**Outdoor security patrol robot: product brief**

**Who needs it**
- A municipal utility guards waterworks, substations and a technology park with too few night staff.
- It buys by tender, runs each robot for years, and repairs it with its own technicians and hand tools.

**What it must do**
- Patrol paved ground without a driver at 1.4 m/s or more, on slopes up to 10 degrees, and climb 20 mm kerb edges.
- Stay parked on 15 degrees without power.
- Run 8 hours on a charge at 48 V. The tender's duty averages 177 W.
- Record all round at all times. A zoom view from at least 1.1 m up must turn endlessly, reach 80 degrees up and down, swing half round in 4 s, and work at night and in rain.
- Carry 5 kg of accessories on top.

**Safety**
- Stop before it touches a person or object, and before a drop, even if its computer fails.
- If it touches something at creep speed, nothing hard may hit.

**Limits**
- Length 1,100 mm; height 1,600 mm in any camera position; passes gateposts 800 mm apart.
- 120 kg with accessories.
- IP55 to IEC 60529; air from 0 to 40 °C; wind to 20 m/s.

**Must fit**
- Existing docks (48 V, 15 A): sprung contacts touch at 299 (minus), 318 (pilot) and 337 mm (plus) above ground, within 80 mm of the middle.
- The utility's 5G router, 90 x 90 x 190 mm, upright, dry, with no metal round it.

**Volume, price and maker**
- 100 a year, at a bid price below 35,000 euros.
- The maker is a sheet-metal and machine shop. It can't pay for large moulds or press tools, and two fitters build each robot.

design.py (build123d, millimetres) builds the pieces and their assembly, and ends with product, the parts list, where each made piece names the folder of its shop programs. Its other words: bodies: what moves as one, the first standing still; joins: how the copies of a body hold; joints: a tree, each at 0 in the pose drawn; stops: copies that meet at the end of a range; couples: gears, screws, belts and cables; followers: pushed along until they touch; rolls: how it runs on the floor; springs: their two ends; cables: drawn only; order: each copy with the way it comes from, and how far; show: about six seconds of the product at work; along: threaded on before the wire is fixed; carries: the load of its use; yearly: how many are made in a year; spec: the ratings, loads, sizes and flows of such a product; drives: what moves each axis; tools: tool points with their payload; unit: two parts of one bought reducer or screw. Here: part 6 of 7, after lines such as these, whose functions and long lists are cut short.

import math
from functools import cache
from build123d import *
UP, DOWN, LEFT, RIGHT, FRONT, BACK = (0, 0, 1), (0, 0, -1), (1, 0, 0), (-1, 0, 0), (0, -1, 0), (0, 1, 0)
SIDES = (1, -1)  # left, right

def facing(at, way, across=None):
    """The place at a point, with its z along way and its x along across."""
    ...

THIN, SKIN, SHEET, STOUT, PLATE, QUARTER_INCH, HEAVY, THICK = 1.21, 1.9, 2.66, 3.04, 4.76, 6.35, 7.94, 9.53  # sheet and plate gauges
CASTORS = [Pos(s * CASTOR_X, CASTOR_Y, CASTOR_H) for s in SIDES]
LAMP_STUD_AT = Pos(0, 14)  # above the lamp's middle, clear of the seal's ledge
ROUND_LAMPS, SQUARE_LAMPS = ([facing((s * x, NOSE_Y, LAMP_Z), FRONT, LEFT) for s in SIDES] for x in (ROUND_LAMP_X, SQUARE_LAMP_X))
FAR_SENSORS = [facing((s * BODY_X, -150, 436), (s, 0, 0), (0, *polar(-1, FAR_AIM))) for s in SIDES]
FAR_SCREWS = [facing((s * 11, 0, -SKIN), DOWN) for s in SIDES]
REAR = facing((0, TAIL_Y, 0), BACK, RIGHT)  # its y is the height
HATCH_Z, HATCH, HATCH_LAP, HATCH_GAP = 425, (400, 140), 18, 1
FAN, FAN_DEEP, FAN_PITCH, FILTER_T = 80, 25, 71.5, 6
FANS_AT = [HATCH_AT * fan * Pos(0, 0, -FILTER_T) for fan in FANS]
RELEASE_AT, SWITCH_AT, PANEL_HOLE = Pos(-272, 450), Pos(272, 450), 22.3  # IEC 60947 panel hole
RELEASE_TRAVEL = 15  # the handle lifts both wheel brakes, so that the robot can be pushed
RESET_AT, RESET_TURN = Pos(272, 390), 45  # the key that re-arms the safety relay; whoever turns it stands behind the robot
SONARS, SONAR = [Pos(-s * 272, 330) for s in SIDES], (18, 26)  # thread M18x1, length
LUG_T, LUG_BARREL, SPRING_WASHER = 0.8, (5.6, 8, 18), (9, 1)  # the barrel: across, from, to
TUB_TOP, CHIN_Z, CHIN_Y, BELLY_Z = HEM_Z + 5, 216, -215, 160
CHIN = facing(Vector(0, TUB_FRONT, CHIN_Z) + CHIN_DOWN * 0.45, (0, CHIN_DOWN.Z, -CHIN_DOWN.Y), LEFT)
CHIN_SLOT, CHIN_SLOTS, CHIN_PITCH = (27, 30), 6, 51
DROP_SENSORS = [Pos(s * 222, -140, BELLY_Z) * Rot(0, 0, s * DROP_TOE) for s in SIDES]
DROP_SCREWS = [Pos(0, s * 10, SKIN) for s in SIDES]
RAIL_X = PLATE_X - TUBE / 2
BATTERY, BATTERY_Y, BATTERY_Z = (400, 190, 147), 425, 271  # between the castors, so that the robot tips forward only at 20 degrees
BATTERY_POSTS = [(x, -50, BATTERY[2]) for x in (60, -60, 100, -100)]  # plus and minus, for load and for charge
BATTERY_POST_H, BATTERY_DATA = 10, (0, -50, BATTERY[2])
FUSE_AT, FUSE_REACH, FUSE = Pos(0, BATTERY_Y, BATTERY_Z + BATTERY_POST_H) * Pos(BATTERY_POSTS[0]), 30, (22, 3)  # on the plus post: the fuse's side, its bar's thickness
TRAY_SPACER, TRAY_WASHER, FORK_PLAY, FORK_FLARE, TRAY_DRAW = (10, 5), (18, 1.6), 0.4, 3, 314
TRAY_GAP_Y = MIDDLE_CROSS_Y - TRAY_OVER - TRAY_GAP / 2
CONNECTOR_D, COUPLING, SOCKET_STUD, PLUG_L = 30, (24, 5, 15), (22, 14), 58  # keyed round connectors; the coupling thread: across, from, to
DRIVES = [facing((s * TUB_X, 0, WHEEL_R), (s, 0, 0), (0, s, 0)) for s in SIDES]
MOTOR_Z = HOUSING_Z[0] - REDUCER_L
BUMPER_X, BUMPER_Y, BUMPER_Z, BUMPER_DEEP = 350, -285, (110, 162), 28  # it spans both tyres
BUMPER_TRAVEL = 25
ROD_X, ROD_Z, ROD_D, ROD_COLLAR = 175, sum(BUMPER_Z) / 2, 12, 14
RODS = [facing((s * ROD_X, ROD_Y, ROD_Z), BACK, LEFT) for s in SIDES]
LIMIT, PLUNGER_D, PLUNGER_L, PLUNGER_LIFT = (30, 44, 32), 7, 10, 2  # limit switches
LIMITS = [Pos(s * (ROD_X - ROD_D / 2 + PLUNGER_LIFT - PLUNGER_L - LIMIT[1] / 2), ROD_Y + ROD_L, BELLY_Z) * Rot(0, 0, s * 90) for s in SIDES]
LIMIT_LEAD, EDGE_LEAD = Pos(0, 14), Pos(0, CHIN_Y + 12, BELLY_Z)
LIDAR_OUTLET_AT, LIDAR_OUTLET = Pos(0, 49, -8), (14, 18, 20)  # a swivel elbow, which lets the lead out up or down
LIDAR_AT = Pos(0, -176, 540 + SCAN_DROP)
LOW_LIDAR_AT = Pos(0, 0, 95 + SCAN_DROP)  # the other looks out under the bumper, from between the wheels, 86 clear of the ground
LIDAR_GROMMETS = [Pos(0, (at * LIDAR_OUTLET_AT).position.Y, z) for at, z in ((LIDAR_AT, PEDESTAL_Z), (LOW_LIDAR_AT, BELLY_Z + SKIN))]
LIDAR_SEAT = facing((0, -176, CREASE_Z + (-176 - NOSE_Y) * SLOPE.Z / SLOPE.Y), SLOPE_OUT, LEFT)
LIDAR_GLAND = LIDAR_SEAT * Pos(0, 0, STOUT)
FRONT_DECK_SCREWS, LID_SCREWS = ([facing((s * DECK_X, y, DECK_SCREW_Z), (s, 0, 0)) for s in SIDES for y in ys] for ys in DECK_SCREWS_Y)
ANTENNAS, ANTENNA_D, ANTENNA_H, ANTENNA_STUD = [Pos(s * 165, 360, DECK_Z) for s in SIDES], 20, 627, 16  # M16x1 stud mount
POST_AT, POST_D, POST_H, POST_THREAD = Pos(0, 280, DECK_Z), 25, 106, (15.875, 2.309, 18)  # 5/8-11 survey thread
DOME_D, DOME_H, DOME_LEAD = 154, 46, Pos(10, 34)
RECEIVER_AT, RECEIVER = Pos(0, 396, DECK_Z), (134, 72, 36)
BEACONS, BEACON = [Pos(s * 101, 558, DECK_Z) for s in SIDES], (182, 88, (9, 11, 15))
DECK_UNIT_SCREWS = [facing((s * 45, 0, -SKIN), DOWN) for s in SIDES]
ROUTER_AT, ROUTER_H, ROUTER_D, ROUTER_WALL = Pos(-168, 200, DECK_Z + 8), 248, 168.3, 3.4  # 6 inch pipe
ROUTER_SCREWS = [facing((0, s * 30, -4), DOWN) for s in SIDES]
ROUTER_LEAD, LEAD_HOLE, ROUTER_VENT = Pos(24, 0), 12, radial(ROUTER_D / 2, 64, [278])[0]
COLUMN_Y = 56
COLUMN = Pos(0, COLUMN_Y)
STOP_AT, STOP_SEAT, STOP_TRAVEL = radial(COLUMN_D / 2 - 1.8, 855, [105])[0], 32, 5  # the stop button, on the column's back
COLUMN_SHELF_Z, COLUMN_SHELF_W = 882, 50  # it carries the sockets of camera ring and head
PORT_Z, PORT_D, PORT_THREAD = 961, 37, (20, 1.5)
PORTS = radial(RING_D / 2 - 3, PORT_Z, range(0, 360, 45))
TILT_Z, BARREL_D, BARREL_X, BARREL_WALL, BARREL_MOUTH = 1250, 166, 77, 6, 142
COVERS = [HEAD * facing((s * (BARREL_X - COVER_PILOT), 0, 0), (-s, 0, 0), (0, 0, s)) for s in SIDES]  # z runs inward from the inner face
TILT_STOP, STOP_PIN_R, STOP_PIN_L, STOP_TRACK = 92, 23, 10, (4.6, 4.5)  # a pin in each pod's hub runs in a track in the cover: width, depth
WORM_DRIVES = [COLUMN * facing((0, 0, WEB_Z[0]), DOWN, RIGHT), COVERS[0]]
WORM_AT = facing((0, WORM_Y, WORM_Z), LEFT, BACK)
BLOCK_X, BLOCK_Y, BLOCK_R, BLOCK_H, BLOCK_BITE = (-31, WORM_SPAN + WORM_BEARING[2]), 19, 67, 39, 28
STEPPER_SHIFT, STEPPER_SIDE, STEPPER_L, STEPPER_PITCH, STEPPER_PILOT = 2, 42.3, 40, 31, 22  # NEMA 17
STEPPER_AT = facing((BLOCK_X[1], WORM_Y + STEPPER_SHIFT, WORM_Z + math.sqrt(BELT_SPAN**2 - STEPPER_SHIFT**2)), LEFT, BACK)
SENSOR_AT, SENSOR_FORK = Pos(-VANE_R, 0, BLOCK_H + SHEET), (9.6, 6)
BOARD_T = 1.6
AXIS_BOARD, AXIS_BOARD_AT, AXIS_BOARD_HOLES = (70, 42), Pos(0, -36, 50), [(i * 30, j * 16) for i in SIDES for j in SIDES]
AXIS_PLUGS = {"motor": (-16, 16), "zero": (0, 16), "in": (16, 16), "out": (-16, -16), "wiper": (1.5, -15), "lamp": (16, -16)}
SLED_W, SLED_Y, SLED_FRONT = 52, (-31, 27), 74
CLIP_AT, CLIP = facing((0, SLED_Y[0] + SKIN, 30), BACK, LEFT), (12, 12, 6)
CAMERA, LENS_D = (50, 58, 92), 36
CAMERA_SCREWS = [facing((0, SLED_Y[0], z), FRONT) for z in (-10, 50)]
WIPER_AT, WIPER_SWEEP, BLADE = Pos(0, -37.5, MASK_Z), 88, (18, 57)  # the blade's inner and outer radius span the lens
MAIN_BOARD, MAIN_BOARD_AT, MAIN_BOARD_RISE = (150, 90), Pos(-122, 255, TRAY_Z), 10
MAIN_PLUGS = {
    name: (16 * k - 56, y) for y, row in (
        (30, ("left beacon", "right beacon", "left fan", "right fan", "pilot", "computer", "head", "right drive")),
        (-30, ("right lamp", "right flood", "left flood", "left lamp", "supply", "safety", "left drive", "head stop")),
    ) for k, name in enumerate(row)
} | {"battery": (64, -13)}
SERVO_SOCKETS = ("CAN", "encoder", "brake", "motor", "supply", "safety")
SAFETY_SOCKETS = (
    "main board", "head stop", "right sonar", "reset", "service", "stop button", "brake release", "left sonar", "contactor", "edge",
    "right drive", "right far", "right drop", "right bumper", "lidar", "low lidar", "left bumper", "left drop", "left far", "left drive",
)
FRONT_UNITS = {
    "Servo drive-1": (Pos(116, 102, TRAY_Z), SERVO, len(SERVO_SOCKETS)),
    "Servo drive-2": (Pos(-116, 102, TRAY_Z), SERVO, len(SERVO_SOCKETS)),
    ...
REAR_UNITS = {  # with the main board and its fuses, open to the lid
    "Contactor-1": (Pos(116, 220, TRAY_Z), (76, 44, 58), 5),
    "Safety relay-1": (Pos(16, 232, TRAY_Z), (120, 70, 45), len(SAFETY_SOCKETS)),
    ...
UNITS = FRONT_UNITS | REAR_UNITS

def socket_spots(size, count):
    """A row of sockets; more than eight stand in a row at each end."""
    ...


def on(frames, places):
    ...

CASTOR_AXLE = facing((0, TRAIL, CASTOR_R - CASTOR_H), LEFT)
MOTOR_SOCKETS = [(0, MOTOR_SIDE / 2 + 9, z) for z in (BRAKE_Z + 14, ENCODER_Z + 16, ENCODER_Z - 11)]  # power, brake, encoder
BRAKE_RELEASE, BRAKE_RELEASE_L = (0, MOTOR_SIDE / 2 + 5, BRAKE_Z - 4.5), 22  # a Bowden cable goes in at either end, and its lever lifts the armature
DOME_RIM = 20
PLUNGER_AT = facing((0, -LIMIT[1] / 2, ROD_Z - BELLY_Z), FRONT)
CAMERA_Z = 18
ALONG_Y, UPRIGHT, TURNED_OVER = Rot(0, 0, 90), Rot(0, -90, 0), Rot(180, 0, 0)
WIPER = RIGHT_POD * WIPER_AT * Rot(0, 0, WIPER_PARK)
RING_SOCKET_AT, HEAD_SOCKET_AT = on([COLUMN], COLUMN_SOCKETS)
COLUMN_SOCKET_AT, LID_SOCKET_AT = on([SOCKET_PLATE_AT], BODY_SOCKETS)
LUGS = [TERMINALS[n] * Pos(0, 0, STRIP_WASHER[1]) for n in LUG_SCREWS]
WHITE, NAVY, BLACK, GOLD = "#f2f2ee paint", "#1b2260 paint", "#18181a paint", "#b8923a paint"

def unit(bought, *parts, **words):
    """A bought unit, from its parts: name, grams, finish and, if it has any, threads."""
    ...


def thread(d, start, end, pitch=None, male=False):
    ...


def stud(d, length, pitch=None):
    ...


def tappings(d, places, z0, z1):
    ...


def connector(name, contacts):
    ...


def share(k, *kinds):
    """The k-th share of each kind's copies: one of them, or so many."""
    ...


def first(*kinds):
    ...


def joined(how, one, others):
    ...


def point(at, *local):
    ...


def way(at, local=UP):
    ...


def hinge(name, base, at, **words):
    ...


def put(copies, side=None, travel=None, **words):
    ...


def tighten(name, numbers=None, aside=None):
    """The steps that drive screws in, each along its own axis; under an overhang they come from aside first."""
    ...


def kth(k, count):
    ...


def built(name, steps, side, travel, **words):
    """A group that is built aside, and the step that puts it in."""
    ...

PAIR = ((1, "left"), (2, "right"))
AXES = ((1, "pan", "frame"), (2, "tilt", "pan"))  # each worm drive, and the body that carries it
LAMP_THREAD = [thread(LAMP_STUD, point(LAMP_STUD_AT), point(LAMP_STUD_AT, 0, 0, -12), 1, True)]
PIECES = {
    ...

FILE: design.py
    **unit("configurable safety relay 24 V, two-channel, scanner and safety edge inputs, monitored manual reset, instant and delayed contacts 4 A", ("Safety relay", 220, "yellow plastic")),
    **unit("DC-DC converter 48 V to 24 V, 10 A, common minus", ("Converter 24 V", 300, "aluminium")),
    **unit("DC-DC converter 48 V to 12 V, 15 A, common minus, five fused outlets", ("Converter 12 V", 300, "aluminium")),
    **unit("audio amplifier module 12 V 15 W", ("Amplifier", 60, "aluminium")),
    **unit("fanless computer 12 V 45 W with CAN, RS-485 and audio", ("Computer", 1500, "grey paint")),
    **unit("network video recorder 12 V 10 W, eight camera inputs with supply on one multi-pin socket", ("Recorder", 700, BLACK)),
    **unit("Ethernet switch 12 V 4 W, with a 48 V booster for power over Ethernet", ("Network switch", 250, "grey paint")),
    **unit("Wi-Fi radio 12 V 6 W, two antenna ports", ("Radio", 180, "aluminium")),
    **unit("5G router 48 V 12 W, power over Ethernet", ("Router", 600, "white plastic", tappings(4, ROUTER_SCREWS, 0, 8))),
    **unit("GNSS RTK receiver 12 V 3 W, IP67", ("Receiver", 380, WHITE, tappings(4, DECK_UNIT_SCREWS, 0, 8))),
    **unit("GNSS survey antenna 154, 5/8-11", ("Dome base", 260, WHITE, [thread(POST_THREAD[0], (0, 0, 0), (0, 0, DOME_RIM), POST_THREAD[1])]), ("Dome", 120, "white plastic")),
    **unit("fibreglass Wi-Fi antenna 600, stud mount M16x1", ("Antenna foot", 60, "nickel", stud(ANTENNA_STUD, 14, 1)), ("Antenna rod", 170, "white plastic")),
    **unit(
        "LED warning beacon 24 V 6 W", ("Beacon base", 150, "black plastic", tappings(4, DECK_UNIT_SCREWS, 0, 8)), ("Beacon lens", 70, "clear"),
        ("Red beacon top", 80, "#b3202c plastic"), ("Blue beacon top", 80, "#1f3fa8 plastic"),
    ),
    **unit("2D safety lidar 24 V 5 W, 270 degrees, 3 m protective field, two OSSD outputs and Ethernet, any way up, IP67", ("Lidar", 360, "black plastic"), ("Lidar window", 40, "#1c2026 plastic")),
    **unit("ultrasonic sensor M18x1, 24 V 1 W, 2 m, IP67", ("Sonar", 18, "black plastic", stud(*SONAR, 1))),
    **unit("time-of-flight drop sensor 24 V 1 W, IP67", ("Drop sensor", 30, "black plastic", tappings(4, DROP_SCREWS, 0, -12))),
    **unit("time-of-flight drop sensor 24 V 1 W, 4 m in sunlight, 100 Hz, two switching outputs, IP67", ("Far drop sensor", 50, "grey plastic", tappings(4, FAR_SCREWS, 0, 10))),
    **connector("Column", "37 poles"), **connector("Lid", "18 poles and two coaxial contacts"), **connector("Ring", "20 poles"), **connector("Head", "12 poles"),
    **unit("round LED lamp 58, 24 V 6 W, hollow stud M10x1", ("Head lamp", 60, "chrome", LAMP_THREAD), ("Head lamp lens", 15, "clear")),
    **unit("LED lamp 66 x 52, 24 V 6 W, hollow stud M10x1", ("Flood lamp", 75, "chrome", LAMP_THREAD), ("Flood lamp lens", 20, "clear")),
    **unit("weatherproof speaker 8 ohm 10 W", ("Speaker", 140, "black plastic", tappings(4, [Pos(s * CHIN_PITCH, 0) for s in SIDES], 0, -10))),
    **unit("axial fan 80 x 80 x 25, 24 V 2 W, 64 m3/h", ("Fan frame", 55, "black plastic"), ("Fan rotor", 25, "black plastic")),
    **unit("emergency stop switch for a 22 mm hole, two NC contacts, IP65", ("Stop switch", 45, "yellow plastic", stud(22, 14, 1.5)), ("Stop button", 15, "red plastic")),
    **unit("key-locked pull handle for two Bowden cables, 22 mm, with a latch and an NC contact", ("Brake release", 60, "black plastic", stud(22, 14, 1.5)), ("Release handle", 25, "yellow plastic")),
    **unit("battery isolator switch 22 mm, 60 V 50 A", ("Main switch", 60, "black plastic", stud(22, 14, 1.5)), ("Main switch knob", 8, "red plastic")),
    **unit("key switch 22 mm, spring return, one NO contact, 24 V, IP65", ("Reset switch", 55, "blue plastic", stud(22, 14, 1.5)), ("Reset key", 15, "nickel")),
    **unit("flush camera 12 V 1 W, M20x1.5 with a locating peg, IP67", ("Ring camera", 28, "black plastic", stud(PORT_THREAD[0], 24, PORT_THREAD[1]))),
    **unit("weatherproof electret microphone 6 x 5", ("Microphone", 0.5, "black plastic")),
    **unit("30x zoom block camera 24 V 4 W, Ethernet", ("Zoom camera", 280, BLACK, [thread(3, (0, SLED_Y[0] + SKIN, at.position.Z), (0, SLED_Y[0] + 8, at.position.Z)) for at in CAMERA_SCREWS])),
    **unit("toughened glass window 88 x 3", ("Illuminator window", 46, "clear"), material="glass"),
    **unit("tinted glass window 88 x 3 with a hole for the wiper", ("Camera window", 46, "#1c2026 glass"), material="glass"),
    **unit("soft thermal gap pad 16 x 8 x 6.5, 5 W/m K, insulating, self-adhesive", ("Thermal pad", 2.6, "grey rubber"), material="silicone"),
    **unit("LED collimator lens 14, 15 degrees, polycarbonate", ("LED lens", 1.5, "clear"), material="PC"),
}

WORM_CARRIED = ("Worm block", "Pivot pin", "Eccentric pin", "Keeper washer", "Keeper screw", "Worm shim", ("Worm bearing outer", 2), "Motor plate", "Stepper", "Belt", "Zero sensor", ("Block screw", 3), ("Bridge screw", 2), ("Plate screw", 2), ("Stepper screw", 4), ("Sensor screw", 2), ("Axis standoff", 4), "Axis board")
WHEEL_SET = ("Worm wheel", "Wheel key", "Wheel shim", "Vane pin")
BODIES = {
    "frame": ["Lower rail-1"],
    **{f"{side} wheel": share(k, "Axle", ("Axle bearing inner", 2), "Axle spacer", "Axle circlip", ("Axle key", 2), "Wheel hub", "Axle washer", "Axle nut", "Reducer output", "Wheel rim", "Wheel trim", "Tyre", ("Wheel washer", 4), ("Wheel bolt", 4)) for k, side in PAIR},
    **{f"{side} rotor": share(k, "Motor rotor", "Reducer input") for k, side in PAIR},
    **{f"{side} swivel": share(k, "Castor fork") for k, side in PAIR},
    **{f"{side} castor": share(k, "Castor hub", "Castor tyre") for k, side in PAIR},
    **{f"{side} plunger": share(k, "Limit plunger") for k, side in PAIR},
    **{f"{side} fan": share(3 - k, "Fan rotor") for k, side in PAIR},
    "stop button": ["Stop button-1"],
    "brake release": ["Release handle-1"],
    "main switch": ["Main switch knob-1"],
    "reset key": ["Reset key-1"],
    "bumper": first("Bumper bar", ("Bumper end", 2), "Safety edge", "Bumper grommet", ("Bumper rod", 2), ("Rod circlip", 2), ("Rod spacer", 4), ("Rod screw", 2), ("Rod nut", 2)),
    "pan": first(
        "Pan spindle", ("Pan bearing inner", 2), "Spindle spacer", ("Spindle screw", 4), "Spindle circlip", "Wheel circlip", *WHEEL_SET, "Slip ring rotor", "Head housing", "Spindle O-ring", "Head vent",
        ("Side cover", 2), ("Cover O-ring", 2), ("Side screw", 12), ("Tilt bearing outer", 2), ("Tilt seal", 2), "Tilt bridge",
    ) + share(2, *WORM_CARRIED) + [f"Board screw-{n}" for n in range(11, 15)],
    "tilt": first(
        "Tilt shaft", ("Tilt bearing inner", 2), ("Pod tube", 2), ("Pod hub", 2), ("Hub screw", 8), ("Pod lock screw", 4), ("Shaft O-ring", 2), ("Hub O-ring", 2), ("Stop pin", 2),
        ("Pod gasket", 4), ("Pod bezel", 2), ("Pod cap", 2), ("Pod screw", 16), ("Pod sled", 2), ("Sled screw", 4),
        "Left sunshade", "Right sunshade", ("Shade screw", 4), "Cable clamp", "Illuminator mask", "Illuminator window", ("Lamp standoff", 4), ("Standoff nut", 4), ("Thermal pad", 6), "Illuminator board", ("LED lens", 6),
        "Camera mask", ("Sled pin", 2), "Camera window", "Zoom camera", ("Camera screw", 2), "Wiper motor", "Wiper O-ring", ("Wiper screw", 2),
    ) + share(2, *WHEEL_SET) + first(("Grommet", 4))[1:] + [f"Board screw-{n}" for n in range(15, 19)],
    **{f"{axis} worm": share(k, "Worm", ("Worm bearing inner", 2), "Worm pulley", ("Worm set screw", 2)) for k, axis, _ in AXES},
    **{f"{axis} rotor": share(k, "Stepper rotor", "Motor pulley", ("Motor set screw", 2)) for k, axis, _ in AXES},
    "wiper": first("Wiper shaft", "Wiper hub", "Wiper set screw", "Wiper arm", ("Arm screw", 3), "Blade holder", "Wiper blade"),
}

RIVETED = [tube for kind, count, nuts in (("Upper rail", 2, 3), ("Upper rail", 2, 1), ("Lower cross tube", 2, 2), ("Middle cross tube", 1, 4), ("Bumper tube", 1, 4)) for tube in first((kind, count)) for _ in range(nuts)]
CLINCHED = {panel: [f"Clinch nut-{n}" for n in numbers] for panel, numbers in (("Rear wall-1", range(1, 13)), ("Belly pan-1", [*range(13, 19), *range(25, 29)]), ("Hood-1", range(19, 25)))}
JOINS = [
    *[join for k, _ in PAIR for join in (
        *joined("weld", f"Lower rail-{k}", first(("Lower cross tube", 2), "Middle cross tube", "Battery tray") + share(k, ("Post", 3), "Drive plate", "Castor pad")),
        *joined("weld", f"Upper rail-{k}", first(("Upper cross tube", 3)) + share(k, ("Post", 3))),
        [f"Drive plate-{k}", "Bumper tube-1", "weld"], ["Column seat-1", f"Upper cross tube-{k}", "weld"], *joined("weld", f"Castor pad-{k}", share(k, ("Castor nut", 4))),
        *joined("press", f"Axle-{k}", share(k, ("Axle bearing inner", 2))),
        *joined("press", f"Bearing housing-{k}", share(k, "Axle seal")),
        *joined("press", f"Bumper guide-{k}", share(k, ("Guide bush", 2))),
        *joined("press", f"Side cover-{k}", share(k, "Tilt seal", "Tilt bearing outer")),
        *joined("press", f"Worm-{k}", share(k, ("Worm bearing inner", 2))),
        [f"Worm wheel-{k}", f"Vane pin-{k}", "press"],
        [("Pan base-1", "Side cover-1")[k - 1], f"Pivot pin-{k}", "press"],
        [f"Pod hub-{k}", f"Stop pin-{k}", "press"], ["Camera mask-1", f"Sled pin-{k}", "press"], ["Bumper bar-1", f"Bumper end-{k}", "weld"],
    )],
    *joined("weld", "Column seat-1", first(("Seat nut", 6))),
    *[[tube, f"Rivet nut-{n}", "crimp"] for n, tube in enumerate(RIVETED, 1)],  # set with a riveter after coating: they swell in the hole and fold behind it
    *joined("weld", "Belly pan-1", first("Left tub side", "Right tub side", "Chin grille")),
    *joined("weld", "Hood-1", first(("Cheek", 2), "Left quarter", "Right quarter", "Rear wall", "Lidar bracket")),
    *joined("weld", "Rear wall-1", first("Left quarter", "Right quarter")),
    *joined("weld", "Door recess-1", first("Left quarter", "Door frame")),  # all round, so that they are tight
    *[join for k, side in PAIR for join in joined("weld", f"Seal ledge-{k}", ["Hood-1", f"Cheek-{k}", f"{side.title()} quarter-1", "Rear wall-1"])],  # in stitches, with seam sealer between
    ["Foot plate-1", "Column foot-1", "weld"], ["Column tube-1", "Column shelf-1", "weld"], ["Upper cross tube-2", "Socket plate-1", "weld"], ["Belly pan-1", "Tub seal-1", "clamp"],
    *joined("weld", "Front deck-1", first("Front rim", "Seam rib")), *joined("weld", "Seam rib-1", first("Front rim", "Seam ledge")),
    *joined("weld", "Deck lid-1", ["Lid rim-1", "Lid stiffener-1", "Seam rib-2"]), ["Seam rib-2", "Lid rim-1", "weld"],
    *[[panel, nut_name, "press"] for panel, nut_names in CLINCHED.items() for nut_name in nut_names],
    *joined("press", "Pan spindle-1", first(("Pan bearing inner", 2))),
    ["Tilt shaft-1", "Tilt bearing inner-1", "press"], ["Pan base-1", "Pan seal-1", "press"],
    ["Pan spindle-1", "Slip ring rotor-1", "glue"],  # a bead of silicone, which gives way to run-out
    ["Hood-1", "Shelf seal-1", "glue"], ["Seam ledge-1", "Seam seal-1", "glue"], ["Front deck-1", "Column seal-1", "glue"],
    ["Left deck rail-1", "Rail seal-1", "glue"], ["Right deck rail-1", "Rail seal-2", "glue"],
    ["Cheek-1", "Seam tape-1", "glue"], ["Cheek-2", "Seam tape-2", "glue"], *joined("glue", "Chin grille-1", first(("Chin filter", 2))),
    *[[f"Battery clamp-{k}", f"Clamp pad-{k}", "glue"] for k, _ in PAIR], ["Pod sled-1", "Cable clamp-1", "glue"],
    ["Bumper bar-1", "Safety edge-1", "glue"], ["Camera ring-1", "Microphone-1", "glue"], ["Router cover-1", "Cover vent-1", "glue"],
    ["Illuminator window-1", "Illuminator mask-1", "glue"], ["Pod bezel-1", "Illuminator mask-1", "glue"], *joined("glue", "Camera window-1", ["Pod bezel-2", "Camera mask-1"]),  # silicone
    # These are bedded in a sealant that keeps water out; their screws and nuts hold them
    *joined("glue", "Deck lid-1", first("Receiver", "Router foot", ("Beacon base", 2), ("Antenna foot", 2), "Antenna post", "Cable gland") + ["Cable gland-3"]),
    *joined("glue", "Hood-1", first(("Head lamp", 2), ("Flood lamp", 2))), ["Lidar bracket-1", "Cable gland-2", "glue"],
    *joined("glue", "Rear wall-1", first("Charging block", "Brake release", "Main switch", "Reset switch", ("Sonar", 2))), ["Column tube-1", "Stop switch-1", "glue"], *joined("glue", "Camera ring-1", first(("Ring camera", 8))),
    *joined("glue", "Belly pan-1", first(("Limit switch", 2), ("Drop sensor", 2))), *[[f"{side.title()} tub side-1", f"Bearing housing-{k}", "glue"] for k, side in PAIR],
    *[[f"Cheek-{k}", f"Far drop sensor-{k}", "glue"] for k, _ in PAIR], *joined("glue", "Charging block-1", first(("Charging strip", 3))),
    *joined("glue", "Router cover-1", first("Cover lid", "Cover ring")),  # solvent cement
    *joined("glue", "Illuminator board-1", first(("LED lens", 6))), *joined("glue", "Pod sled-1", first(("Thermal pad", 6))),
]

JOINTS = [
    *[joint for k, side in PAIR for joint in (
        hinge(f"{side} wheel", "frame", facing(DRIVES[k - 1].position, LEFT)),
        hinge(f"{side} rotor", "frame", facing(point(DRIVES[k - 1], 0, 0, MOTOR_Z), LEFT)),
        hinge(f"{side} swivel", "frame", CASTORS[k - 1]),
        hinge(f"{side} castor", f"{side} swivel", CASTORS[k - 1] * CASTOR_AXLE),
        {**hinge(f"{side} plunger", "frame", LIMITS[k - 1] * PLUNGER_AT * TURNED_OVER), "type": "slide", "range": [0, PLUNGER_LIFT + 1]},
        hinge(f"{side} fan", "frame", FANS_AT[2 - k]),
    )],
    {**hinge("stop button", "frame", COLUMN * STOP_AT * TURNED_OVER), "type": "slide", "range": [0, STOP_TRAVEL]},
    {**hinge("brake release", "frame", REAR * RELEASE_AT), "type": "slide", "range": [0, RELEASE_TRAVEL]},
    hinge("main switch", "frame", REAR * SWITCH_AT, range=[0, 90]),
    hinge("reset key", "frame", REAR * RESET_AT, range=[0, RESET_TURN]),
    # Each rod slides by itself, and the bar cocks between them on its pins; here they are one slide
    {**hinge("bumper", "frame", RODS[0]), "type": "slide", "range": [0, BUMPER_TRAVEL]},
    hinge("pan", "frame", WORM_DRIVES[0]),
    hinge("tilt", "pan", WORM_DRIVES[1], range=[-TILT_STOP, TILT_STOP]),
    *[hinge(f"{axis} {part}", base, WORM_DRIVES[k - 1] * at) for k, axis, base in AXES for part, at in (("worm", WORM_AT), ("rotor", STEPPER_AT))],
    hinge("wiper", "tilt", WIPER, range=[-WIPER_SWEEP, 0]),
]


def drive_unit(k):
    out, key_side = way(DRIVES[k - 1]), way(DRIVES[k - 1], LEFT)
    inward = way(DRIVES[k - 1], DOWN)
    ring = lambda n: [f"Axle bearing inner-{n}", f"Axle bearing outer-{n}"]
    axle = [put(f"Axle-{k}"), put(ring(2 * k), inward, 90), put(f"Axle spacer-{k}", inward, 70), put(f"Housing spacer-{k}", inward, 70), put(ring(2 * k - 1), inward, 60), put(f"Axle circlip-{k}", inward, 45)]
    steps = [
        put(f"Bearing housing-{k}"), *built(f"axle {k}", axle, out, 100), put(f"Housing circlip-{k}", out, 70), put(f"Axle seal-{k}", out, 65), put(f"Axle key-{2 * k - 1}", key_side, 50),
        put(share(k, "Reducer case", "Reducer output", "Reducer input"), inward, 40), *tighten("Reducer screw", kth(k, 4)),
        put(share(k, "Motor stator", "Motor brake", "Motor encoder", "Motor rotor"), inward, 40), *tighten("Motor screw", kth(k, 4)),
    ]
    return [
        put(f"Drive shim-{k}", UP, 120), *built(f"drive unit {k}", steps, out, 310), *tighten("Housing screw", kth(k, 4)),
        put(f"Axle key-{2 * k}", key_side, 30), put(f"Wheel hub-{k}", out, 50), put(f"Axle washer-{k}", out, 25), put(f"Axle nut-{k}", out, 22),
    ]


def worm_drive(k, bridge):
    """The worm with its block and motor, which moves in sideways to mesh, then its pins and screws."""
    frame = WORM_DRIVES[k - 1]
    out, along, back = way(frame), way(frame, LEFT), way(frame, RIGHT)
    ring = lambda n: [f"Worm bearing inner-{n}", f"Worm bearing outer-{n}"]
    worm = [put(f"Worm-{k}"), put(ring(2 * k - 1), back, 10), put(ring(2 * k), along, 32)]
    steps = [
        put(f"Worm block-{k}"), put(f"Worm shim-{k}", along, 62), *built(f"worm {k}", worm, along, 62), put(f"Motor plate-{k}", along, 26), *tighten("Plate screw", kth(k, 2)),
        put(f"{bridge}-1", out, 60), *tighten("Bridge screw", kth(k, 2)), put(f"Zero sensor-{k}", out, 60), *tighten("Sensor screw", kth(k, 2)),
        put(f"Worm pulley-{k}", along, 20), *tighten("Worm set screw", kth(k, 2)),
        put(share(k, "Stepper", "Stepper rotor"), back, 30), *tighten("Stepper screw", kth(k, 4)),
        put(f"Motor pulley-{k}", along, 22), *tighten("Motor set screw", kth(k, 2)), put(f"Belt-{k}", in_place="wound"),  # laid on with the motor slid back in its slots
    ]
    return [
        *built(f"worm drive {k}", steps, None, None, path=[way(frame, (0, 2.4, 0)), way(frame, (0, 0, 170))]), put(share(k, "Pivot pin", "Eccentric pin"), out, 50),
        put(f"Keeper washer-{k}", out, 50), *tighten("Keeper screw", [k]), *tighten("Block screw", kth(k, 3)),
    ]


def axis_board(k):
    out = way(WORM_DRIVES[k - 1])
    return [put(share(k, ("Axis standoff", 4)), out, 70), put(f"Axis board-{k}", out, 60), *tighten("Board screw", range(3 + 4 * k, 7 + 4 * k))]


def worm_wheel(k, travel):
    frame = WORM_DRIVES[k - 1]
    return [put(f"Wheel key-{k}", way(frame, LEFT), 8), *built(f"worm wheel {k}", [put(f"Worm wheel-{k}"), put(f"Vane pin-{k}", way(frame), 8)], way(frame, (0, 0, math.copysign(1, travel))), abs(travel))]


def side_cover(k):
    inward = way(COVERS[k - 1])
    return [put(f"Side cover-{k}"), put(f"Cover O-ring-{k}", inward, 24), put(share(k, "Tilt bearing inner", "Tilt bearing outer"), inward, 16)]


def tilt_seal(k):
    """It is greased, and slides over a fitting sleeve that covers the shaft's groove and holes."""
    return put(f"Tilt seal-{k}", way(COVERS[k - 1], DOWN), 35)


def pod(k, side, on_sled, in_bezel):
    """The pod's leads already hang out of the tilt shaft; they are plugged into sled and bezel as these go in."""
    out = (SIDES[k - 1], 0, 0)
    hub = [put(f"Pod hub-{k}"), put(f"Stop pin-{k}", out, 12), put(f"Hub O-ring-{k}", out, 18)]
    tube = [put(f"Pod tube-{k}"), *built(f"{side} hub", hub, (-out[0], 0, 0), 20), *tighten("Hub screw", kth(k, 4))]
    sled = [put(f"Pod cap-{k}"), put(f"Pod sled-{k}", FRONT, 10), *tighten("Sled screw", kth(k, 2)), *on_sled]
    gaskets = share(k, ("Pod gasket", 2))
    return [
        put(f"Shaft O-ring-{k}", out, 20), *built(f"{side} pod", tube, out, 30), *tighten("Pod lock screw", kth(k, 2)), put(gaskets[:1], FRONT, 35), put(gaskets[1:], BACK, 20),
        *built(f"{side} sled", sled, BACK, 200), *built(f"{side} bezel", in_bezel + [put(f"Pod bezel-{k}", FRONT, 16)], FRONT, 40), *tighten("Pod screw", kth(k, 8)),
        put(f"{side.title()} sunshade-1", FRONT, 225), *tighten("Shade screw", kth(k, 2)),
    ]


def tray_steps(tray_name, names):
    numbers = [2 * list(UNITS).index(name) + n for name in names for n in (1, 2)]
    return [put(tray_name), put(names, UP, 70), *tighten("Unit screw", numbers)]


def deck_screws(places):
    numbers = [(FRONT_DECK_SCREWS + LID_SCREWS).index(at) + 1 for at in places]
    return [*[put(f"Sealing washer-{n}", way(at), 10) for n, at in zip(numbers, places)], *tighten("Deck screw", numbers)]


def battery_clamp(k):
    return built(f"clamp {k}", [put(f"Battery clamp-{k}"), put(f"Clamp pad-{k}", DOWN, 10)], UP, 110)


CHASSIS = [
    put("Lower rail-1"), put(first(("Lower cross tube", 2), "Middle cross tube"), UP, 32), put("Lower rail-2", RIGHT, 10), put(first(("Castor pad", 2)), DOWN, 10), put(first(("Castor nut", 8)), UP, 32), put("Battery tray-1", UP, 32),
    put("Drive plate-1", LEFT, 12), put("Drive plate-2", RIGHT, 12), put("Bumper tube-1", DOWN, 35), put(first(("Post", 6)), UP, 10),
    put(first(("Upper rail", 2)), UP, 10), put(first(("Upper cross tube", 3)), UP, 32), put("Column seat-1", UP, 10), put(first(("Seat nut", 6)), DOWN, 30), put("Socket plate-1", BACK, 10),
    put(first(("Rivet nut", 16)), UP, 25), put(share(5, ("Rivet nut", 4)), DOWN, 16), put(first("Column socket", "Lid socket"), BACK, 20), put(first(("Socket nut", 2)), FRONT, 20),
]
CONTACT_STEPS = [
    put("Charging block-1"), put(first(("Charging strip", 3)), BACK, 6), put(first(("Strip sleeve", 6)), FRONT, 12), *tighten("Strip screw"),
    *[put(first(kind), FRONT, 10) for kind in (("Strip washer", 6), ("Cable lug", 3), ("Conical washer", 6), ("Strip nut", 6))],
]
SHELL = [
    put("Hood-1"), put(first(("Cheek", 2)), DOWN, 250), put(first("Left quarter", "Right quarter"), DOWN, 40), put("Rear wall-1", BACK, 80), put("Door recess-1", RIGHT, 60), put("Door frame-1", RIGHT, 60),
    put("Lidar bracket-1", way(LIDAR_SEAT), 40), put(CLINCHED["Rear wall-1"], FRONT, 10), put(CLINCHED["Hood-1"], DOWN, 10), put("Seal ledge-1", DOWN, 20), put("Seal ledge-2", DOWN, 20),
    put(first("Left deck rail", "Right deck rail"), UP, 10), put(first(("Rail washer", 6)), UP, 32), *tighten("Rail screw"), put("Rail seal-1", LEFT, 10), put("Rail seal-2", RIGHT, 10),
    put("Seam tape-1", RIGHT, 10), put("Seam tape-2", LEFT, 10), put("Cable gland-2", way(LIDAR_SEAT), 16), put("Gland nut-2", way(LIDAR_SEAT, DOWN), 10),
    *[put(share(k, f"{kind} lamp", f"{kind} lamp lens"), FRONT, 16) for kind in ("Head", "Flood") for k, _ in PAIR], put(first(("Lamp nut", 4)), BACK, 16),
    put(first("Brake release", "Release handle"), BACK, 52), put(first("Main switch", "Main switch knob"), BACK, 50), put(first("Reset switch", "Reset key"), BACK, 50), put(first(("Switch nut", 3)), FRONT, 50),
    put(first(("Sonar", 2)), BACK, 30), put(first(("Sonar nut", 2)), FRONT, 30), put(first(("Far drop sensor", 2)), DOWN, 60),
    *[put(share(k, ("Cheek screw", 2)), path=[way(FAR_SENSORS[k - 1], (0, 0, -40)), [0, 0, -200]]) for k, _ in PAIR],
    *built("charging contacts", CONTACT_STEPS, BACK, 12), *tighten("Block bolt"),
]
COVER_STEPS = [put("Router cover-1"), put("Cover lid-1", UP, 8), put("Cover ring-1", DOWN, 12), put("Cover vent-1", way(ROUTER_VENT), 8)]
LID = [
    put("Deck lid-1"), put("Lid rim-1", DOWN, 25), put(["Lid stiffener-1", "Seam rib-2"], DOWN, 80), put("Cable gland-3", DOWN, 12), put("Gland nut-3", UP, 10),
    *[put(share(k, "Antenna foot", "Antenna rod"), UP, 20) for k, _ in PAIR], put(first(("Antenna nut", 2)), DOWN, 16),
    put("Cable gland-1", UP, 12), put("Gland nut-1", DOWN, 10), put("Antenna post-1", UP, 10), *tighten("Post screw"), put(first("Dome base", "Dome"), UP, 22), put("Receiver-1", UP, 10),
    *[put(share(k, "Beacon base", "Beacon lens") + [top], UP, 10) for k, top in ((1, "Red beacon top-1"), (2, "Blue beacon top-1"))], *tighten("Fitting screw"),
    *built("router", [put("Router foot-1"), put("Router-1", UP, 10), *tighten("Router screw"), *built("router cover", COVER_STEPS, UP, 195), *tighten("Cover screw")], UP, 25), *tighten("Foot screw"),
]
PAN_BASE = [
    put("Pan base-1"), put("Flange O-ring-1", DOWN, 10), put(first("Pan bearing inner", "Pan bearing outer"), UP, 50), put("Base spacer-1", UP, 35), put("Spindle spacer-1", UP, 35),
    put(share(2, "Pan bearing inner", "Pan bearing outer"), UP, 30), put("Base circlip-1", UP, 14), put("Pan seal-1", UP, 12),
]
# The pods' leads are plugged into the tilt board on the bench and threaded out through the shaft. The slip ring's are plugged in through the barrel's right mouth, before its cover goes on.
# The shaft is pressed in while the inner ring stands on a sleeve, 27 x 20.5, in the seal's empty seat.
TILT_SIDE = [*side_cover(1), *built("tilt shaft", [put("Tilt shaft-1"), *worm_wheel(2, -66), put("Wheel shim-2", LEFT, 46)], RIGHT, 45), tilt_seal(1), *worm_drive(2, "Tilt bridge"), *axis_board(2)]
HEAD_STEPS = [
    *PAN_BASE, *built("head housing", [put("Head housing-1"), put("Head vent-1", DOWN, 65), put("Spindle O-ring-1", DOWN, 55), put("Pan spindle-1", DOWN, 60), *tighten("Spindle screw")], UP, 85),
    put("Spindle circlip-1", DOWN, 75), put("Wheel shim-1", DOWN, 65), *worm_wheel(1, 65), put("Wheel circlip-1", DOWN, 45), *worm_drive(1, "Pan bridge"),
    put(first("Slip ring stator", "Slip ring rotor"), DOWN, 70), put(first(("Slip ring washer", 3)), DOWN, 30), *tighten("Sensor screw", (5, 6, 7)), *axis_board(1),
    *built("tilt drive", TILT_SIDE, LEFT, 190), *built("right cover", side_cover(2), RIGHT, 45), *tighten("Side screw"), tilt_seal(2),
    *pod(1, "left", [put("Cable clamp-1", UP, 65), put(first(("Lamp standoff", 4)), FRONT, 10), put(first(("Standoff nut", 4)), BACK, 8), put(first(("Thermal pad", 6)), FRONT, 10), put("Illuminator board-1", FRONT, 10), *tighten("Board screw", range(15, 19)), put(first(("LED lens", 6)), FRONT, 10)], [put("Illuminator window-1"), put("Illuminator mask-1", FRONT, 10)]),
    *pod(2, "right", [put("Grommet-2", DOWN, 25), put(["Grommet-3", "Grommet-4"], FRONT, 25), put("Zoom camera-1", path=[[0, 0, 0.1], [0, 32, 0], [0, 0, 70]]), *tighten("Camera screw")], [put("Camera mask-1"), put(first(("Sled pin", 2)), BACK, 6), put(first("Wiper motor", "Wiper shaft"), BACK, 14), *tighten("Wiper screw"), put("Wiper O-ring-1", FRONT, 14), put("Camera window-1", FRONT, 10)]),
    *built("wiper arm", [put("Wiper hub-1"), put("Wiper arm-1", FRONT, 5), put(first("Blade holder", "Wiper blade"), BACK, 8), *tighten("Arm screw")], FRONT, 30), *tighten("Wiper set screw"),
]
BUMPER_STEPS = [
    put("Bumper bar-1"), put("Bumper end-1", LEFT, 10), put("Bumper end-2", RIGHT, 10), put("Bumper grommet-1", FRONT, 10), put("Safety edge-1", FRONT, 10),
    put(first(("Bumper rod", 2)), BACK, 25), put(first(("Rod spacer", 4)), path=[[20, 0, 0], [0, 25, 0]]), *tighten("Rod screw"), put(first(("Rod nut", 2)), DOWN, 12),
]
COLUMN_STEPS = [
    put("Column tube-1"), put("Column shelf-1", UP, 55), put(first("Ring socket", "Head socket"), UP, 65), put(share(2, ("Socket nut", 2)), DOWN, 230),
    put(first("Stop switch", "Stop button"), way(STOP_AT), 52), put("Switch nut-4", way(STOP_AT, DOWN), 50),
]
LIDAR_STEPS = [
    put("Lidar pedestal-1"), put("Lidar grommet-1", UP, 10),
    *built("scanner", [put("Lidar cap-1"), put(first("Lidar", "Lidar window"), DOWN, 75), *tighten("Lidar screw"), put(first(("Lidar nut", 4)), DOWN, 65)], UP, 20), *tighten("Cap screw"),
]
REAR_TRAY_STEPS = [*tray_steps("Rear tray-1", list(REAR_UNITS)), put(first(("Main standoff", 6)), UP, 70), put("Main board-1", UP, 60), *tighten("Board screw", range(1, 7))]
RING_STEPS = [
    put("Camera ring-1"), *[step for n, port in enumerate(PORTS, 1) for step in (put(f"Ring camera-{n}", way(port), 30), put(f"Camera nut-{n}", way(port, DOWN), 22))], put("Microphone-1", FRONT, 10),
]

ORDER = [
    put("Belly pan-1"), put("Left tub side-1", LEFT, 60), put("Right tub side-1", RIGHT, 60), put("Chin grille-1", way(CHIN, DOWN), 150),
    put("Speaker-1", way(CHIN, DOWN), 150), put(first(("Chin filter", 2)), way(CHIN, DOWN), 150), put(["Grommet-1", "Lidar grommet-2", "Drain valve-1", *CLINCHED["Belly pan-1"]], UP, 130),
    *[put(share(k, "Limit switch", "Limit plunger"), DOWN, 40) for k, _ in PAIR], put(first(("Drop sensor", 2)), DOWN, 30), *tighten("Belly screw"),
    *built("chassis", CHASSIS, UP, 125),
    *[put(share(k, "Castor plate", "Castor fork", "Castor hub", "Castor tyre"), DOWN, 100) for k, _ in PAIR], *tighten("Castor bolt"),
    *drive_unit(1), *drive_unit(2),
    *[step for k, _ in PAIR for step in built(f"guide {k}", [put(f"Bumper guide-{k}"), put(f"Guide bush-{2 * k - 1}", FRONT, 14), put(f"Guide bush-{2 * k}", BACK, 14)], DOWN, 10)], *tighten("Guide screw"),
    put(first(("Bumper spring", 2)), DOWN, 30), *built("bumper", BUMPER_STEPS, FRONT, 140), put(first(("Rod circlip", 2)), BACK, 35),
    put("Belly gasket-1", DOWN, 10), put("Belly hatch-1", DOWN, 10), *tighten("Hatch screw", range(11, 17)),
    put(first(("Lidar spacer", 4)), DOWN, 20), put(share(2, "Lidar", "Lidar window"), DOWN, 40), *tighten("Low lidar screw"),
    put(first(("Rubber mount", 8)), UP, 22), put(first(("Fork spacer", 2)), UP, 10), put(first(("Fork washer", 2)), UP, 10), *tighten("Fork screw"),
    put("Tub seal-1", UP, 260), *built("shell", SHELL, UP, 270), *tighten("Shell screw"), put("Shelf seal-1", UP, 40),
    *[put(share(k, "Wheel rim", "Wheel trim", "Tyre"), way(DRIVES[k - 1]), 90) for k, _ in PAIR], *[put(share(k, ("Wheel washer", 4)), way(DRIVES[k - 1]), 25) for k, _ in PAIR], *tighten("Wheel bolt"),
    put(first("Door gasket", "Flap gasket"), LEFT, 60), put(first(("Door spacer", 4)), LEFT, 60), put(first("Side door", "Service flap"), LEFT, 60), *tighten("Door screw"),
    *built("lidar", LIDAR_STEPS, UP, 160), *tighten("Pedestal screw"),
    *built("column foot", [put("Foot plate-1"), put("Column foot-1", UP, 10)], UP, 80), *tighten("Foot bolt"),
    *built("front deck", [put("Front deck-1"), put("Front rim-1", DOWN, 25), put("Seam rib-1", DOWN, 80), put("Seam ledge-1", BACK, 10), put("Seam seal-1", BACK, 25), put("Column seal-1", UP, 12)], UP, 170), *deck_screws(FRONT_DECK_SCREWS),
    put("Foot O-ring-1", UP, 600), *built("column", COLUMN_STEPS, UP, 50), *tighten("Column screw"), put("Ring O-ring-1", UP, 320),
    *built("camera ring", RING_STEPS, UP, 45), *tighten("Ring screw"), put(first("Ring plug", "Head plug"), UP, 170),  # the head hangs over the ring, on its lead's slack
    *built("head", HEAD_STEPS, UP, 215), *tighten("Flange bolt", (1, 3), (0, 60, 0)), *tighten("Flange bolt", (2, 4), (0, -60, 0)),
    # All electrics go in through the open lid, and come out the same way.
    *built("front tray", tray_steps("Front tray-1", list(FRONT_UNITS)), None, None, path=[[0, TRAY_DRAW, 0], [0, 0, 300]]), *tighten("Tray screw", (1, 2)),
    *built("rear tray", REAR_TRAY_STEPS, UP, 300), *tighten("Tray screw", range(3, 7)), put("Column plug-1", path=[[0, 45, 0], [0, 0, 160]]),
    put("Hatch gasket-1", BACK, 80), *built("rear hatch", [put("Rear hatch-1"), put(first(("Fan filter", 2)), FRONT, 10), *[put(share(k, "Fan frame", "Fan rotor"), FRONT, 10) for k, _ in PAIR], *tighten("Fan screw"), put(first(("Fan nut", 4)), FRONT, 12)], BACK, 115), *tighten("Hatch screw", range(1, 11)),
    put("Battery-1", UP, 260), put("Main fuse-1", UP, 100), *tighten("Fuse screw"), *battery_clamp(1), *battery_clamp(2), *tighten("Clamp screw"),
    put("Lid plug-1", path=[[0, 45, 0], [0, 0, 160]]), *built("lid", LID, UP, 170), *deck_screws(LID_SCREWS),
]


# ======== Cables ========

def cable(d, *corners, colour="black"):
    """A cable through corners, which it rounds. A name among them is the body that carries it from there on."""
    body, spots = "frame", []
    for corner in corners:
        if isinstance(corner, str):
            body = corner
        else:
            spots.append((body, Vector(*corner)))
    runs = [b - a for (_, a), (_, b) in zip(spots, spots[1:])]
    through = [(*spots[0], runs[0])]
    for k, ((body, corner), come, go) in enumerate(zip(spots[1:], runs, runs[1:])):
        room = min(come.length * (0.95 if k == 0 else 0.49), go.length * (0.95 if k == len(runs) - 2 else 0.49))
        back = min(4.5 * d * math.tan(math.radians(come.get_angle(go)) / 2), room)
        through += [(body, corner - come.normalized() * back, come), (body, corner + go.normalized() * back, go)]
    through.append((*spots[-1], runs[-1]))
    return {"d": d, "finish": f"{colour} rubber", "through": [[body, [round(c, 2) for c in at], [round(c, 3) for c in run.normalized()]] for body, at, run in through]}


def socket(name, k):
    at, size, count = UNITS[name if name in UNITS else name + "-1"]
    x, y, z = socket_spots(size, count)[k]
    return point(at, x, y, z + 6)


def safety(name):
    return socket("Safety relay", SAFETY_SOCKETS.index(name))


def servo(k, name):
    return socket(f"Servo drive-{k}", SERVO_SOCKETS.index(name))


def plug(name):
    return point(MAIN_BOARD_AT, *MAIN_PLUGS[name], MAIN_BOARD_RISE + BOARD_T)


def over(z, *spots):
    """The way up from the first spot, at the height z over the others, and down onto the last."""
    return [spots[0], *[(p[0], p[1], z) for p in spots], spots[-1]]


def into(z, *spots):
    """The same way, for a cable that comes from elsewhere."""
    return over(z, *spots)[1:]


def on_battery(spot):
    x, y, z = spot
    return x, y + BATTERY_Y, z + BATTERY_Z + BATTERY_POST_H


def round_battery(start, z, end):
    """The way from the tail at the height z, past the battery's end, so that the pack lifts out, and down onto a socket."""
    side = math.copysign(1, start[0])
    outboard = abs(start[0]) > RAIL_X
    return into(z, *[(side * x, y) for x, y in (((abs(start[0]), 470), (abs(start[0]), 340)) if outboard else ((186, 532), (222, 510), (222, 324)))], (side * 186, 304), end)


def between_trays(x, z, end):
    """The way from the nose, over the motors and under the front tray, up through the gap behind it, and down onto a socket."""
    return [(x, -76, 236), (x, -50, UNDER_TRAY_Z), (x, TRAY_GAP_Y, UNDER_TRAY_Z), *into(z, (x, TRAY_GAP_Y), end)]


def from_rear(at, deep, ahead):
    """The way forward from the back of a fitting in the rear wall."""
    return [point(REAR * at, 0, 0, -deep), point(REAR * at, 0, 0, -deep - ahead)]


def to_loom(at, deep):
    """The way from a fitting on the lid to where the lid's loom is gathered."""
    start = point(at, 0, 0, -deep)
    return [start, (*start[:2], LID_LOOM[2]), LID_LOOM]


def from_socket(at, z, end):
    """The way from the back of a socket in the body, down to the height z and onto a unit's socket."""
    bend = point(at, 0, 0, -SOCKET_STUD[1] - 30)
    return [point(at, 0, 0, -SOCKET_STUD[1]), bend, *into(z, bend, end)]


def into_plug(at, straight):
    return [point(at, 0, 0, PLUG_L + straight), point(at, 0, 0, PLUG_L)]


def in_drive(k, *spots):
    return [point(WORM_DRIVES[k - 1], *spot) for spot in spots]


def in_pod_at(pod_at, *spots):
    return [point(pod_at, *spot) for spot in spots]


def axis_plug(name, rise):
    """The way out of a plug of an axis board."""
    x, y, z = point(AXIS_BOARD_AT, *AXIS_PLUGS[name], BOARD_T)
    return [(x, y, z), (x, y, z + rise)]


def down_column(start):
    """The way down inside the column to where its loom is gathered."""
    return [start, (*start[:2], COLUMN_LOOM[2] + 110), (*COLUMN_LOOM[:2], COLUMN_LOOM[2] + 30), COLUMN_LOOM]


def motor_leads(k):
    leads = []
    for at, (name, d, colour) in zip(MOTOR_SOCKETS, (("motor", 7, "orange"), ("brake", 4, "black"), ("encoder", 5, "green"))):
        start, end = point(DRIVES[k - 1], *at), servo(k, name)
        gap = (end[0] - SIDES[k - 1] * 26, TRAY_GAP_Y)
        leads.append(cable(d, start, (*start[:2], UNDER_TRAY_Z), (*gap, UNDER_TRAY_Z), *into(392, gap, end), colour=colour))
    return leads


def ring_lead(n):
    return cable(3, point(COLUMN * PORTS[n], 0, 0, -24), point(COLUMN * PORTS[n], 0, 0, -32), *into_plug(RING_SOCKET_AT, PORT_Z - COLUMN_SHELF_Z - PLUG_L))


def lamp_lead(at, name, z):
    start, bend = (point(at * LAMP_STUD_AT, 0, 0, -deep) for deep in (12, 95))
    return cable(3.5, start, bend, *into(z, bend, plug(name)))


def into_shaft(x, y, z, level):
    """A slack loop ahead of the shaft; then the cable lies along the shaft, round which it twists with the tilt, and goes through the slot into the bore."""
    return [(-56, COLUMN_Y - 52, TILT_Z + level), (-56, COLUMN_Y - 20, TILT_Z + level / 2), "tilt", (x, COLUMN_Y - 22, TILT_Z + z), (x, COLUMN_Y + y, TILT_Z + z)]


def from_belly(at, name):
    """The lead of a sensor under the belly."""
    start = point(at)
    return cable(4, start, (*start[:2], 226), *between_trays(safety(name)[0], 390, safety(name)), colour="yellow")


def from_fender(at, name):
    bend = point(at, 0, 0, -80)
    return cable(4, point(at), bend, *into(420, (bend[0], -60), safety(name)), colour="yellow")


def bowden(k):
    """From a wheel brake up between the trays to the release handle."""
    side, (back, bend) = SIDES[k - 1], from_rear(RELEASE_AT * Pos(0, SIDES[k - 1] * 5), 47, 30)
    x, y, z = point(DRIVES[k - 1] * Pos(BRAKE_RELEASE), side * BRAKE_RELEASE_L / 2, 0, 0)
    return cable(4, back, *round_battery(bend, back[2], (x, TRAY_GAP_Y, z)), (x, y, z), colour="grey")


MAIN_SWITCH_LEADS = [from_rear(SWITCH_AT * Pos(0, s * 5), 44, 40) for s in SIDES]
STRIP_LEADS = [[point(at, LUG_BARREL[2] + x, 0, (LUG_BARREL[0] + LUG_T) / 2 + z) for x, z in ((0, 0), (18, 0), (18, 32))] for at in LUGS]  # minus, pilot, plus
LIDAR_LEAD = [point(LIDAR_AT * LIDAR_OUTLET_AT, 0, 0, -LIDAR_OUTLET[2]), *[point(LIDAR_GROMMETS[0], 0, 0, z) for z in (12, -19)], point(LIDAR_GLAND, 0, 0, 66)]
LOW_LIDAR_LEAD = [point(LOW_LIDAR_AT * LIDAR_OUTLET_AT), point(LIDAR_GROMMETS[1], 0, 0, 40), (0, TRAY_GAP_Y, 220)]
LIDAR_FORK = point(LIDAR_GLAND, 0, 0, -50)  # a lidar's one cable forks inside into Ethernet and its safety cores
UNDER_TRAY_Z = 292
LID_LOOM, COLUMN_LOOM, HEAD_LOOM = (-40, 340, 552), (0, COLUMN_Y, 680), (-20, COLUMN_Y - 24, 984)  # where the leads of each are gathered in one sleeve
SLIP_RING_END, STEPPER_SOCKET, SENSOR_END = BLOCK_H + SHEET + 24, point(STEPPER_AT, 0, STEPPER_SIDE / 2 + 5, 5 - STEPPER_L), point(SENSOR_AT, 0, 0, 3)
SLIP_RING_TOP, CAMERA_BACK, CLIP_Y = BLOCK_H + SHEET - 16, CAMERA_Z - CAMERA[2] / 2, point(CLIP_AT, 0, 0, CLIP[2] / 2)[1]

# Rails; all have one minus
#   48 V, 40 A: battery > fuse on its post > main switch > contactor's inlet, 6 mm2. The dock charges the pack at 15 A through a fused diode, so the strips are dead.
#   48 V, switched: contactor > each servo drive, 20 A at the peak torque.
#   24 V, 10 A: converter > main board, with three blade fuses > safety relay, the drives' logic, lamps, beacons, fans, and the head's boards, camera and illuminator (1 A, through the slip ring).
#   24 V, switched by the safety relay: both wheel brakes (0.3 A each), and the pan, tilt and wiper motors (2 A, on a ring of their own).
#   12 V, 15 A: converter > computer, recorder, network switch, radio, amplifier.
# Drivers and inputs
#   Wheel motors, their brakes and their encoders: a servo drive each, by three cables; CAN from the main board; stop, speed limit and brake supply from the safety relay.
#   Stop button, reset key, limit switches, safety edge, the brake release's contact, each lidar's two safety outputs, drop sensors and sonars: safety relay.
#     At standstill, or after 1.8 s, their torque is off, the contactor drops and the brakes lose their supply.
#     With anything in their 2.5 m warning fields, in a tight turn or in reverse, the drives hold 0.25 m/s.
#     A step in the range of a far drop sensor, 1400 ahead of its tyre, stops the robot; ground that falls away slowly there brings it to 0.25 m/s, where the near ones stop it.
#     After the stop button, the brake release or a loss of supply, only a turn of the reset key re-arms the relay, and the patrol then waits for a start command.
#     The main board only reads the relay's state. A field stop ends 2 s after the field is clear. While the bumper is pressed, or at a drop, the relay lets the robot creep backward only.
#   Pan and tilt steppers and zero sensors: an axis board each, on RS-485; the tilt seeks its zero from its lower stop. The tilt board also drives the wiper, whose encoder it counts, and the illuminator.
#   Lamps, beacons, fans, the dock's pilot contact and the battery's CAN: main board. Microphone, amplifier and satellite receiver: computer.
#   Ring cameras: recorder, which feeds them. Zoom camera (through the slip ring), lidar, router and radio: network switch.
# Head and camera ring plug into the column's shelf; column and lid plug into the socket plate, under the lid. Each loom has the slack to be unplugged by hand.
CABLES = [
    cable(6, MAIN_SWITCH_LEADS[0][0], *round_battery(MAIN_SWITCH_LEADS[0][1], 455, (-120, 304))[:-2], (-20, 310, 480), *into(480, point(FUSE_AT, 0, -FUSE_REACH, FUSE[0])), colour="red"),
    cable(6, MAIN_SWITCH_LEADS[1][0], *round_battery(MAIN_SWITCH_LEADS[1][1], 445, socket("Contactor", 1)), colour="red"),
    cable(6, *over(466, on_battery(BATTERY_POSTS[1]), socket("Contactor", 2))),
    cable(3, *over(458, on_battery(BATTERY_DATA), plug("battery")), colour="violet"),
    cable(7, *over(418, socket("Contactor", 4), servo(1, "supply"))),
    cable(7, *over(418, socket("Contactor", 0), servo(2, "supply"))),
    *[cable(5, *over(z + 3 * n, socket("Contactor", 1 + n), socket(name, k + n)), colour=colour) for name, k, z in (("Converter 24 V", 1, 424), ("Converter 12 V", 5, 432)) for n, colour in enumerate(("red", "black"))],
    cable(5, *over(392, socket("Converter 24 V", 0), plug("supply"))),
    cable(5, *STRIP_LEADS[2], (*STRIP_LEADS[2][2][:2], 380), *round_battery(STRIP_LEADS[2][2], 380, socket("Charge diode", 1)), colour="red"),
    cable(5, *over(470, socket("Charge diode", 0), on_battery(BATTERY_POSTS[2])), colour="red"),
    cable(5, *STRIP_LEADS[0], (*STRIP_LEADS[0][2][:2], 474), *round_battery(STRIP_LEADS[0][2], 474, on_battery(BATTERY_POSTS[3]))),
    cable(2.5, *STRIP_LEADS[1], *round_battery(STRIP_LEADS[1][2], STRIP_LEADS[1][2][2], (0, 0))[:3], (206, 316, 400), *into(400, (150, 316), plug("pilot"))),
    *[cable(4, *over(402 + 5 * n, socket("Converter 12 V", n), socket(name, 0))) for n, name in enumerate(("Amplifier", "Computer", "Network switch", "Radio"))],
    cable(4, *over(422, socket("Converter 12 V", 4), socket("Recorder", 2))),

    *motor_leads(1), *motor_leads(2),
    cable(4, *over(386, plug("left drive"), servo(1, "CAN")), colour="violet"),
    cable(4, *over(380, plug("right drive"), servo(2, "CAN")), colour="violet"),
    cable(4, *over(414, plug("computer"), socket("Computer", 1)), colour="violet"),
    *[cable(4, *over(z, plug(name), safety(end)), colour="yellow") for name, end, z in (("safety", "main board", 386), ("head stop", "head stop", 392))],
    *[cable(5, *over(408, safety(f"{side} drive"), servo(k, "safety")), colour="yellow") for k, side in PAIR],
    cable(4, *over(404, safety("contactor"), socket("Contactor", 3))),
    cable(3, *from_rear(RESET_AT, 44, 30), *round_battery(from_rear(RESET_AT, 44, 30)[1], RESET_AT.position.Y, safety("reset")), colour="yellow"),
    cable(3, from_rear(RELEASE_AT, 47, 30)[0], *round_battery(from_rear(RELEASE_AT, 47, 30)[1], RELEASE_AT.position.Y, safety("brake release")), colour="yellow"),
    bowden(1), bowden(2),
    *[from_belly(LIMITS[k - 1] * LIMIT_LEAD, f"{side} bumper") for k, side in PAIR],
    *[from_belly(DROP_SENSORS[k - 1], f"{side} drop") for k, side in PAIR],
    *[from_fender(FAR_SENSORS[k - 1], f"{side} far") for k, side in PAIR],
    *[cable(3, *from_rear(at, SONAR[1], 30), *round_battery(from_rear(at, SONAR[1], 30)[1], 433, safety(f"{side} sonar")), colour="yellow") for at, (_, side) in zip(SONARS, PAIR)],
    cable(
        3, "bumper", (0, BUMPER_Y - 4, ROD_Z), (0, BUMPER_Y + 20, ROD_Z), (70, BUMPER_Y + 20, ROD_Z), "frame", (70, CHIN_Y + 12, ROD_Z), (0, CHIN_Y + 12, ROD_Z), (0, CHIN_Y + 12, 222),
        *between_trays(40, 398, safety("edge")), colour="yellow",
    ),
    *[lamp_lead(at, name, 398 + 5 * n) for n, (at, name) in enumerate(zip(ROUND_LAMPS + SQUARE_LAMPS, ("left lamp", "right lamp", "left flood", "right flood")))],
    *[cable(3, point(at, 0, 0, -FAN_DEEP), point(at, 0, 0, -38), *round_battery(point(at), HATCH_Z, plug(f"{side} fan"))) for at, side in zip(on(FANS_AT, [Pos(FAN / 2, 0)]), ("right", "left"))],
    cable(3, point(CHIN, 0, 0, -SKIN - THIN - 22), point(CHIN, 0, 0, -SKIN - 33), (0, -232, 250), *into(370, (0, -232), socket("Amplifier", 1))),
    cable(3, *over(440, socket("Amplifier", 2), socket("Computer", 2))),

    *[cable(5, *over(396 + 6 * n, socket(name, k), socket("Network switch", 1 + n)), colour="blue") for n, (name, k) in enumerate((("Computer", 3), ("Recorder", 1), ("Radio", 1)))],
    cable(5, *LIDAR_LEAD, *into(LIDAR_FORK[2], LIDAR_FORK, socket("Network switch", 4)), colour="blue"),
    cable(4, *LIDAR_LEAD, *into(LIDAR_FORK[2], LIDAR_FORK, safety("lidar")), colour="yellow"),
    cable(5, *LOW_LIDAR_LEAD, *into(388, LOW_LIDAR_LEAD[2], socket("Network switch", 7)), colour="blue"),
    cable(4, *LOW_LIDAR_LEAD, *into(388, LOW_LIDAR_LEAD[2], safety("low lidar")), colour="yellow"),

    cable(5, *over(560, point(POST_AT * DOME_LEAD, 0, 0, POST_H - 8), point(RECEIVER_AT)), colour="white"),
    cable(5, *to_loom(ROUTER_AT * ROUTER_LEAD, 0), colour="blue"), cable(3, *to_loom(RECEIVER_AT * Pos(-3.5), 0)),
    *[cable(5, *to_loom(at, 14)) for at in ANTENNAS], *[cable(3.5, *to_loom(at, 0)) for at in BEACONS],
    cable(11, LID_LOOM, (90, 400, 535), (90, 495, 520), (-100, 495, 505), (-100, 330, 495), *into_plug(LID_SOCKET_AT, 60)),
    cable(5, *from_socket(LID_SOCKET_AT, 424, socket("Network switch", 5)), colour="blue"), cable(3, *from_socket(LID_SOCKET_AT, 428, socket("Computer", 5))),
    *[cable(5, *from_socket(LID_SOCKET_AT, 422 + 6 * n, socket("Radio", 3 - n))) for n in range(len(ANTENNAS))],
    *[cable(3.5, *from_socket(LID_SOCKET_AT, 430, plug(f"{side} beacon"))) for _, side in PAIR],

    cable(7, *from_socket(COLUMN_SOCKET_AT, 412, socket("Recorder", 0))), cable(2, *from_socket(COLUMN_SOCKET_AT, 432, socket("Computer", 4))),
    cable(5, *from_socket(COLUMN_SOCKET_AT, 426, plug("head"))), cable(5, *from_socket(COLUMN_SOCKET_AT, 418, socket("Network switch", 6)), colour="blue"),
    cable(4, *from_socket(COLUMN_SOCKET_AT, 432, safety("stop button")), colour="yellow"),
    cable(11, COLUMN_LOOM, *[(x, y, COLUMN_SOCKET_AT.position.Z) for x, y in ((0, COLUMN_Y), (110, COLUMN_Y), (110, 245))], *into_plug(COLUMN_SOCKET_AT, 46)),
    *[cable(7, *down_column(point(at, 0, 0, -SOCKET_STUD[1]))) for at in (RING_SOCKET_AT, HEAD_SOCKET_AT)],
    cable(4, point(COLUMN * STOP_AT, 0, 0, -47), *down_column(point(COLUMN * STOP_AT, 0, 0, -62)), colour="yellow"),
    *[ring_lead(n) for n in range(len(PORTS))],
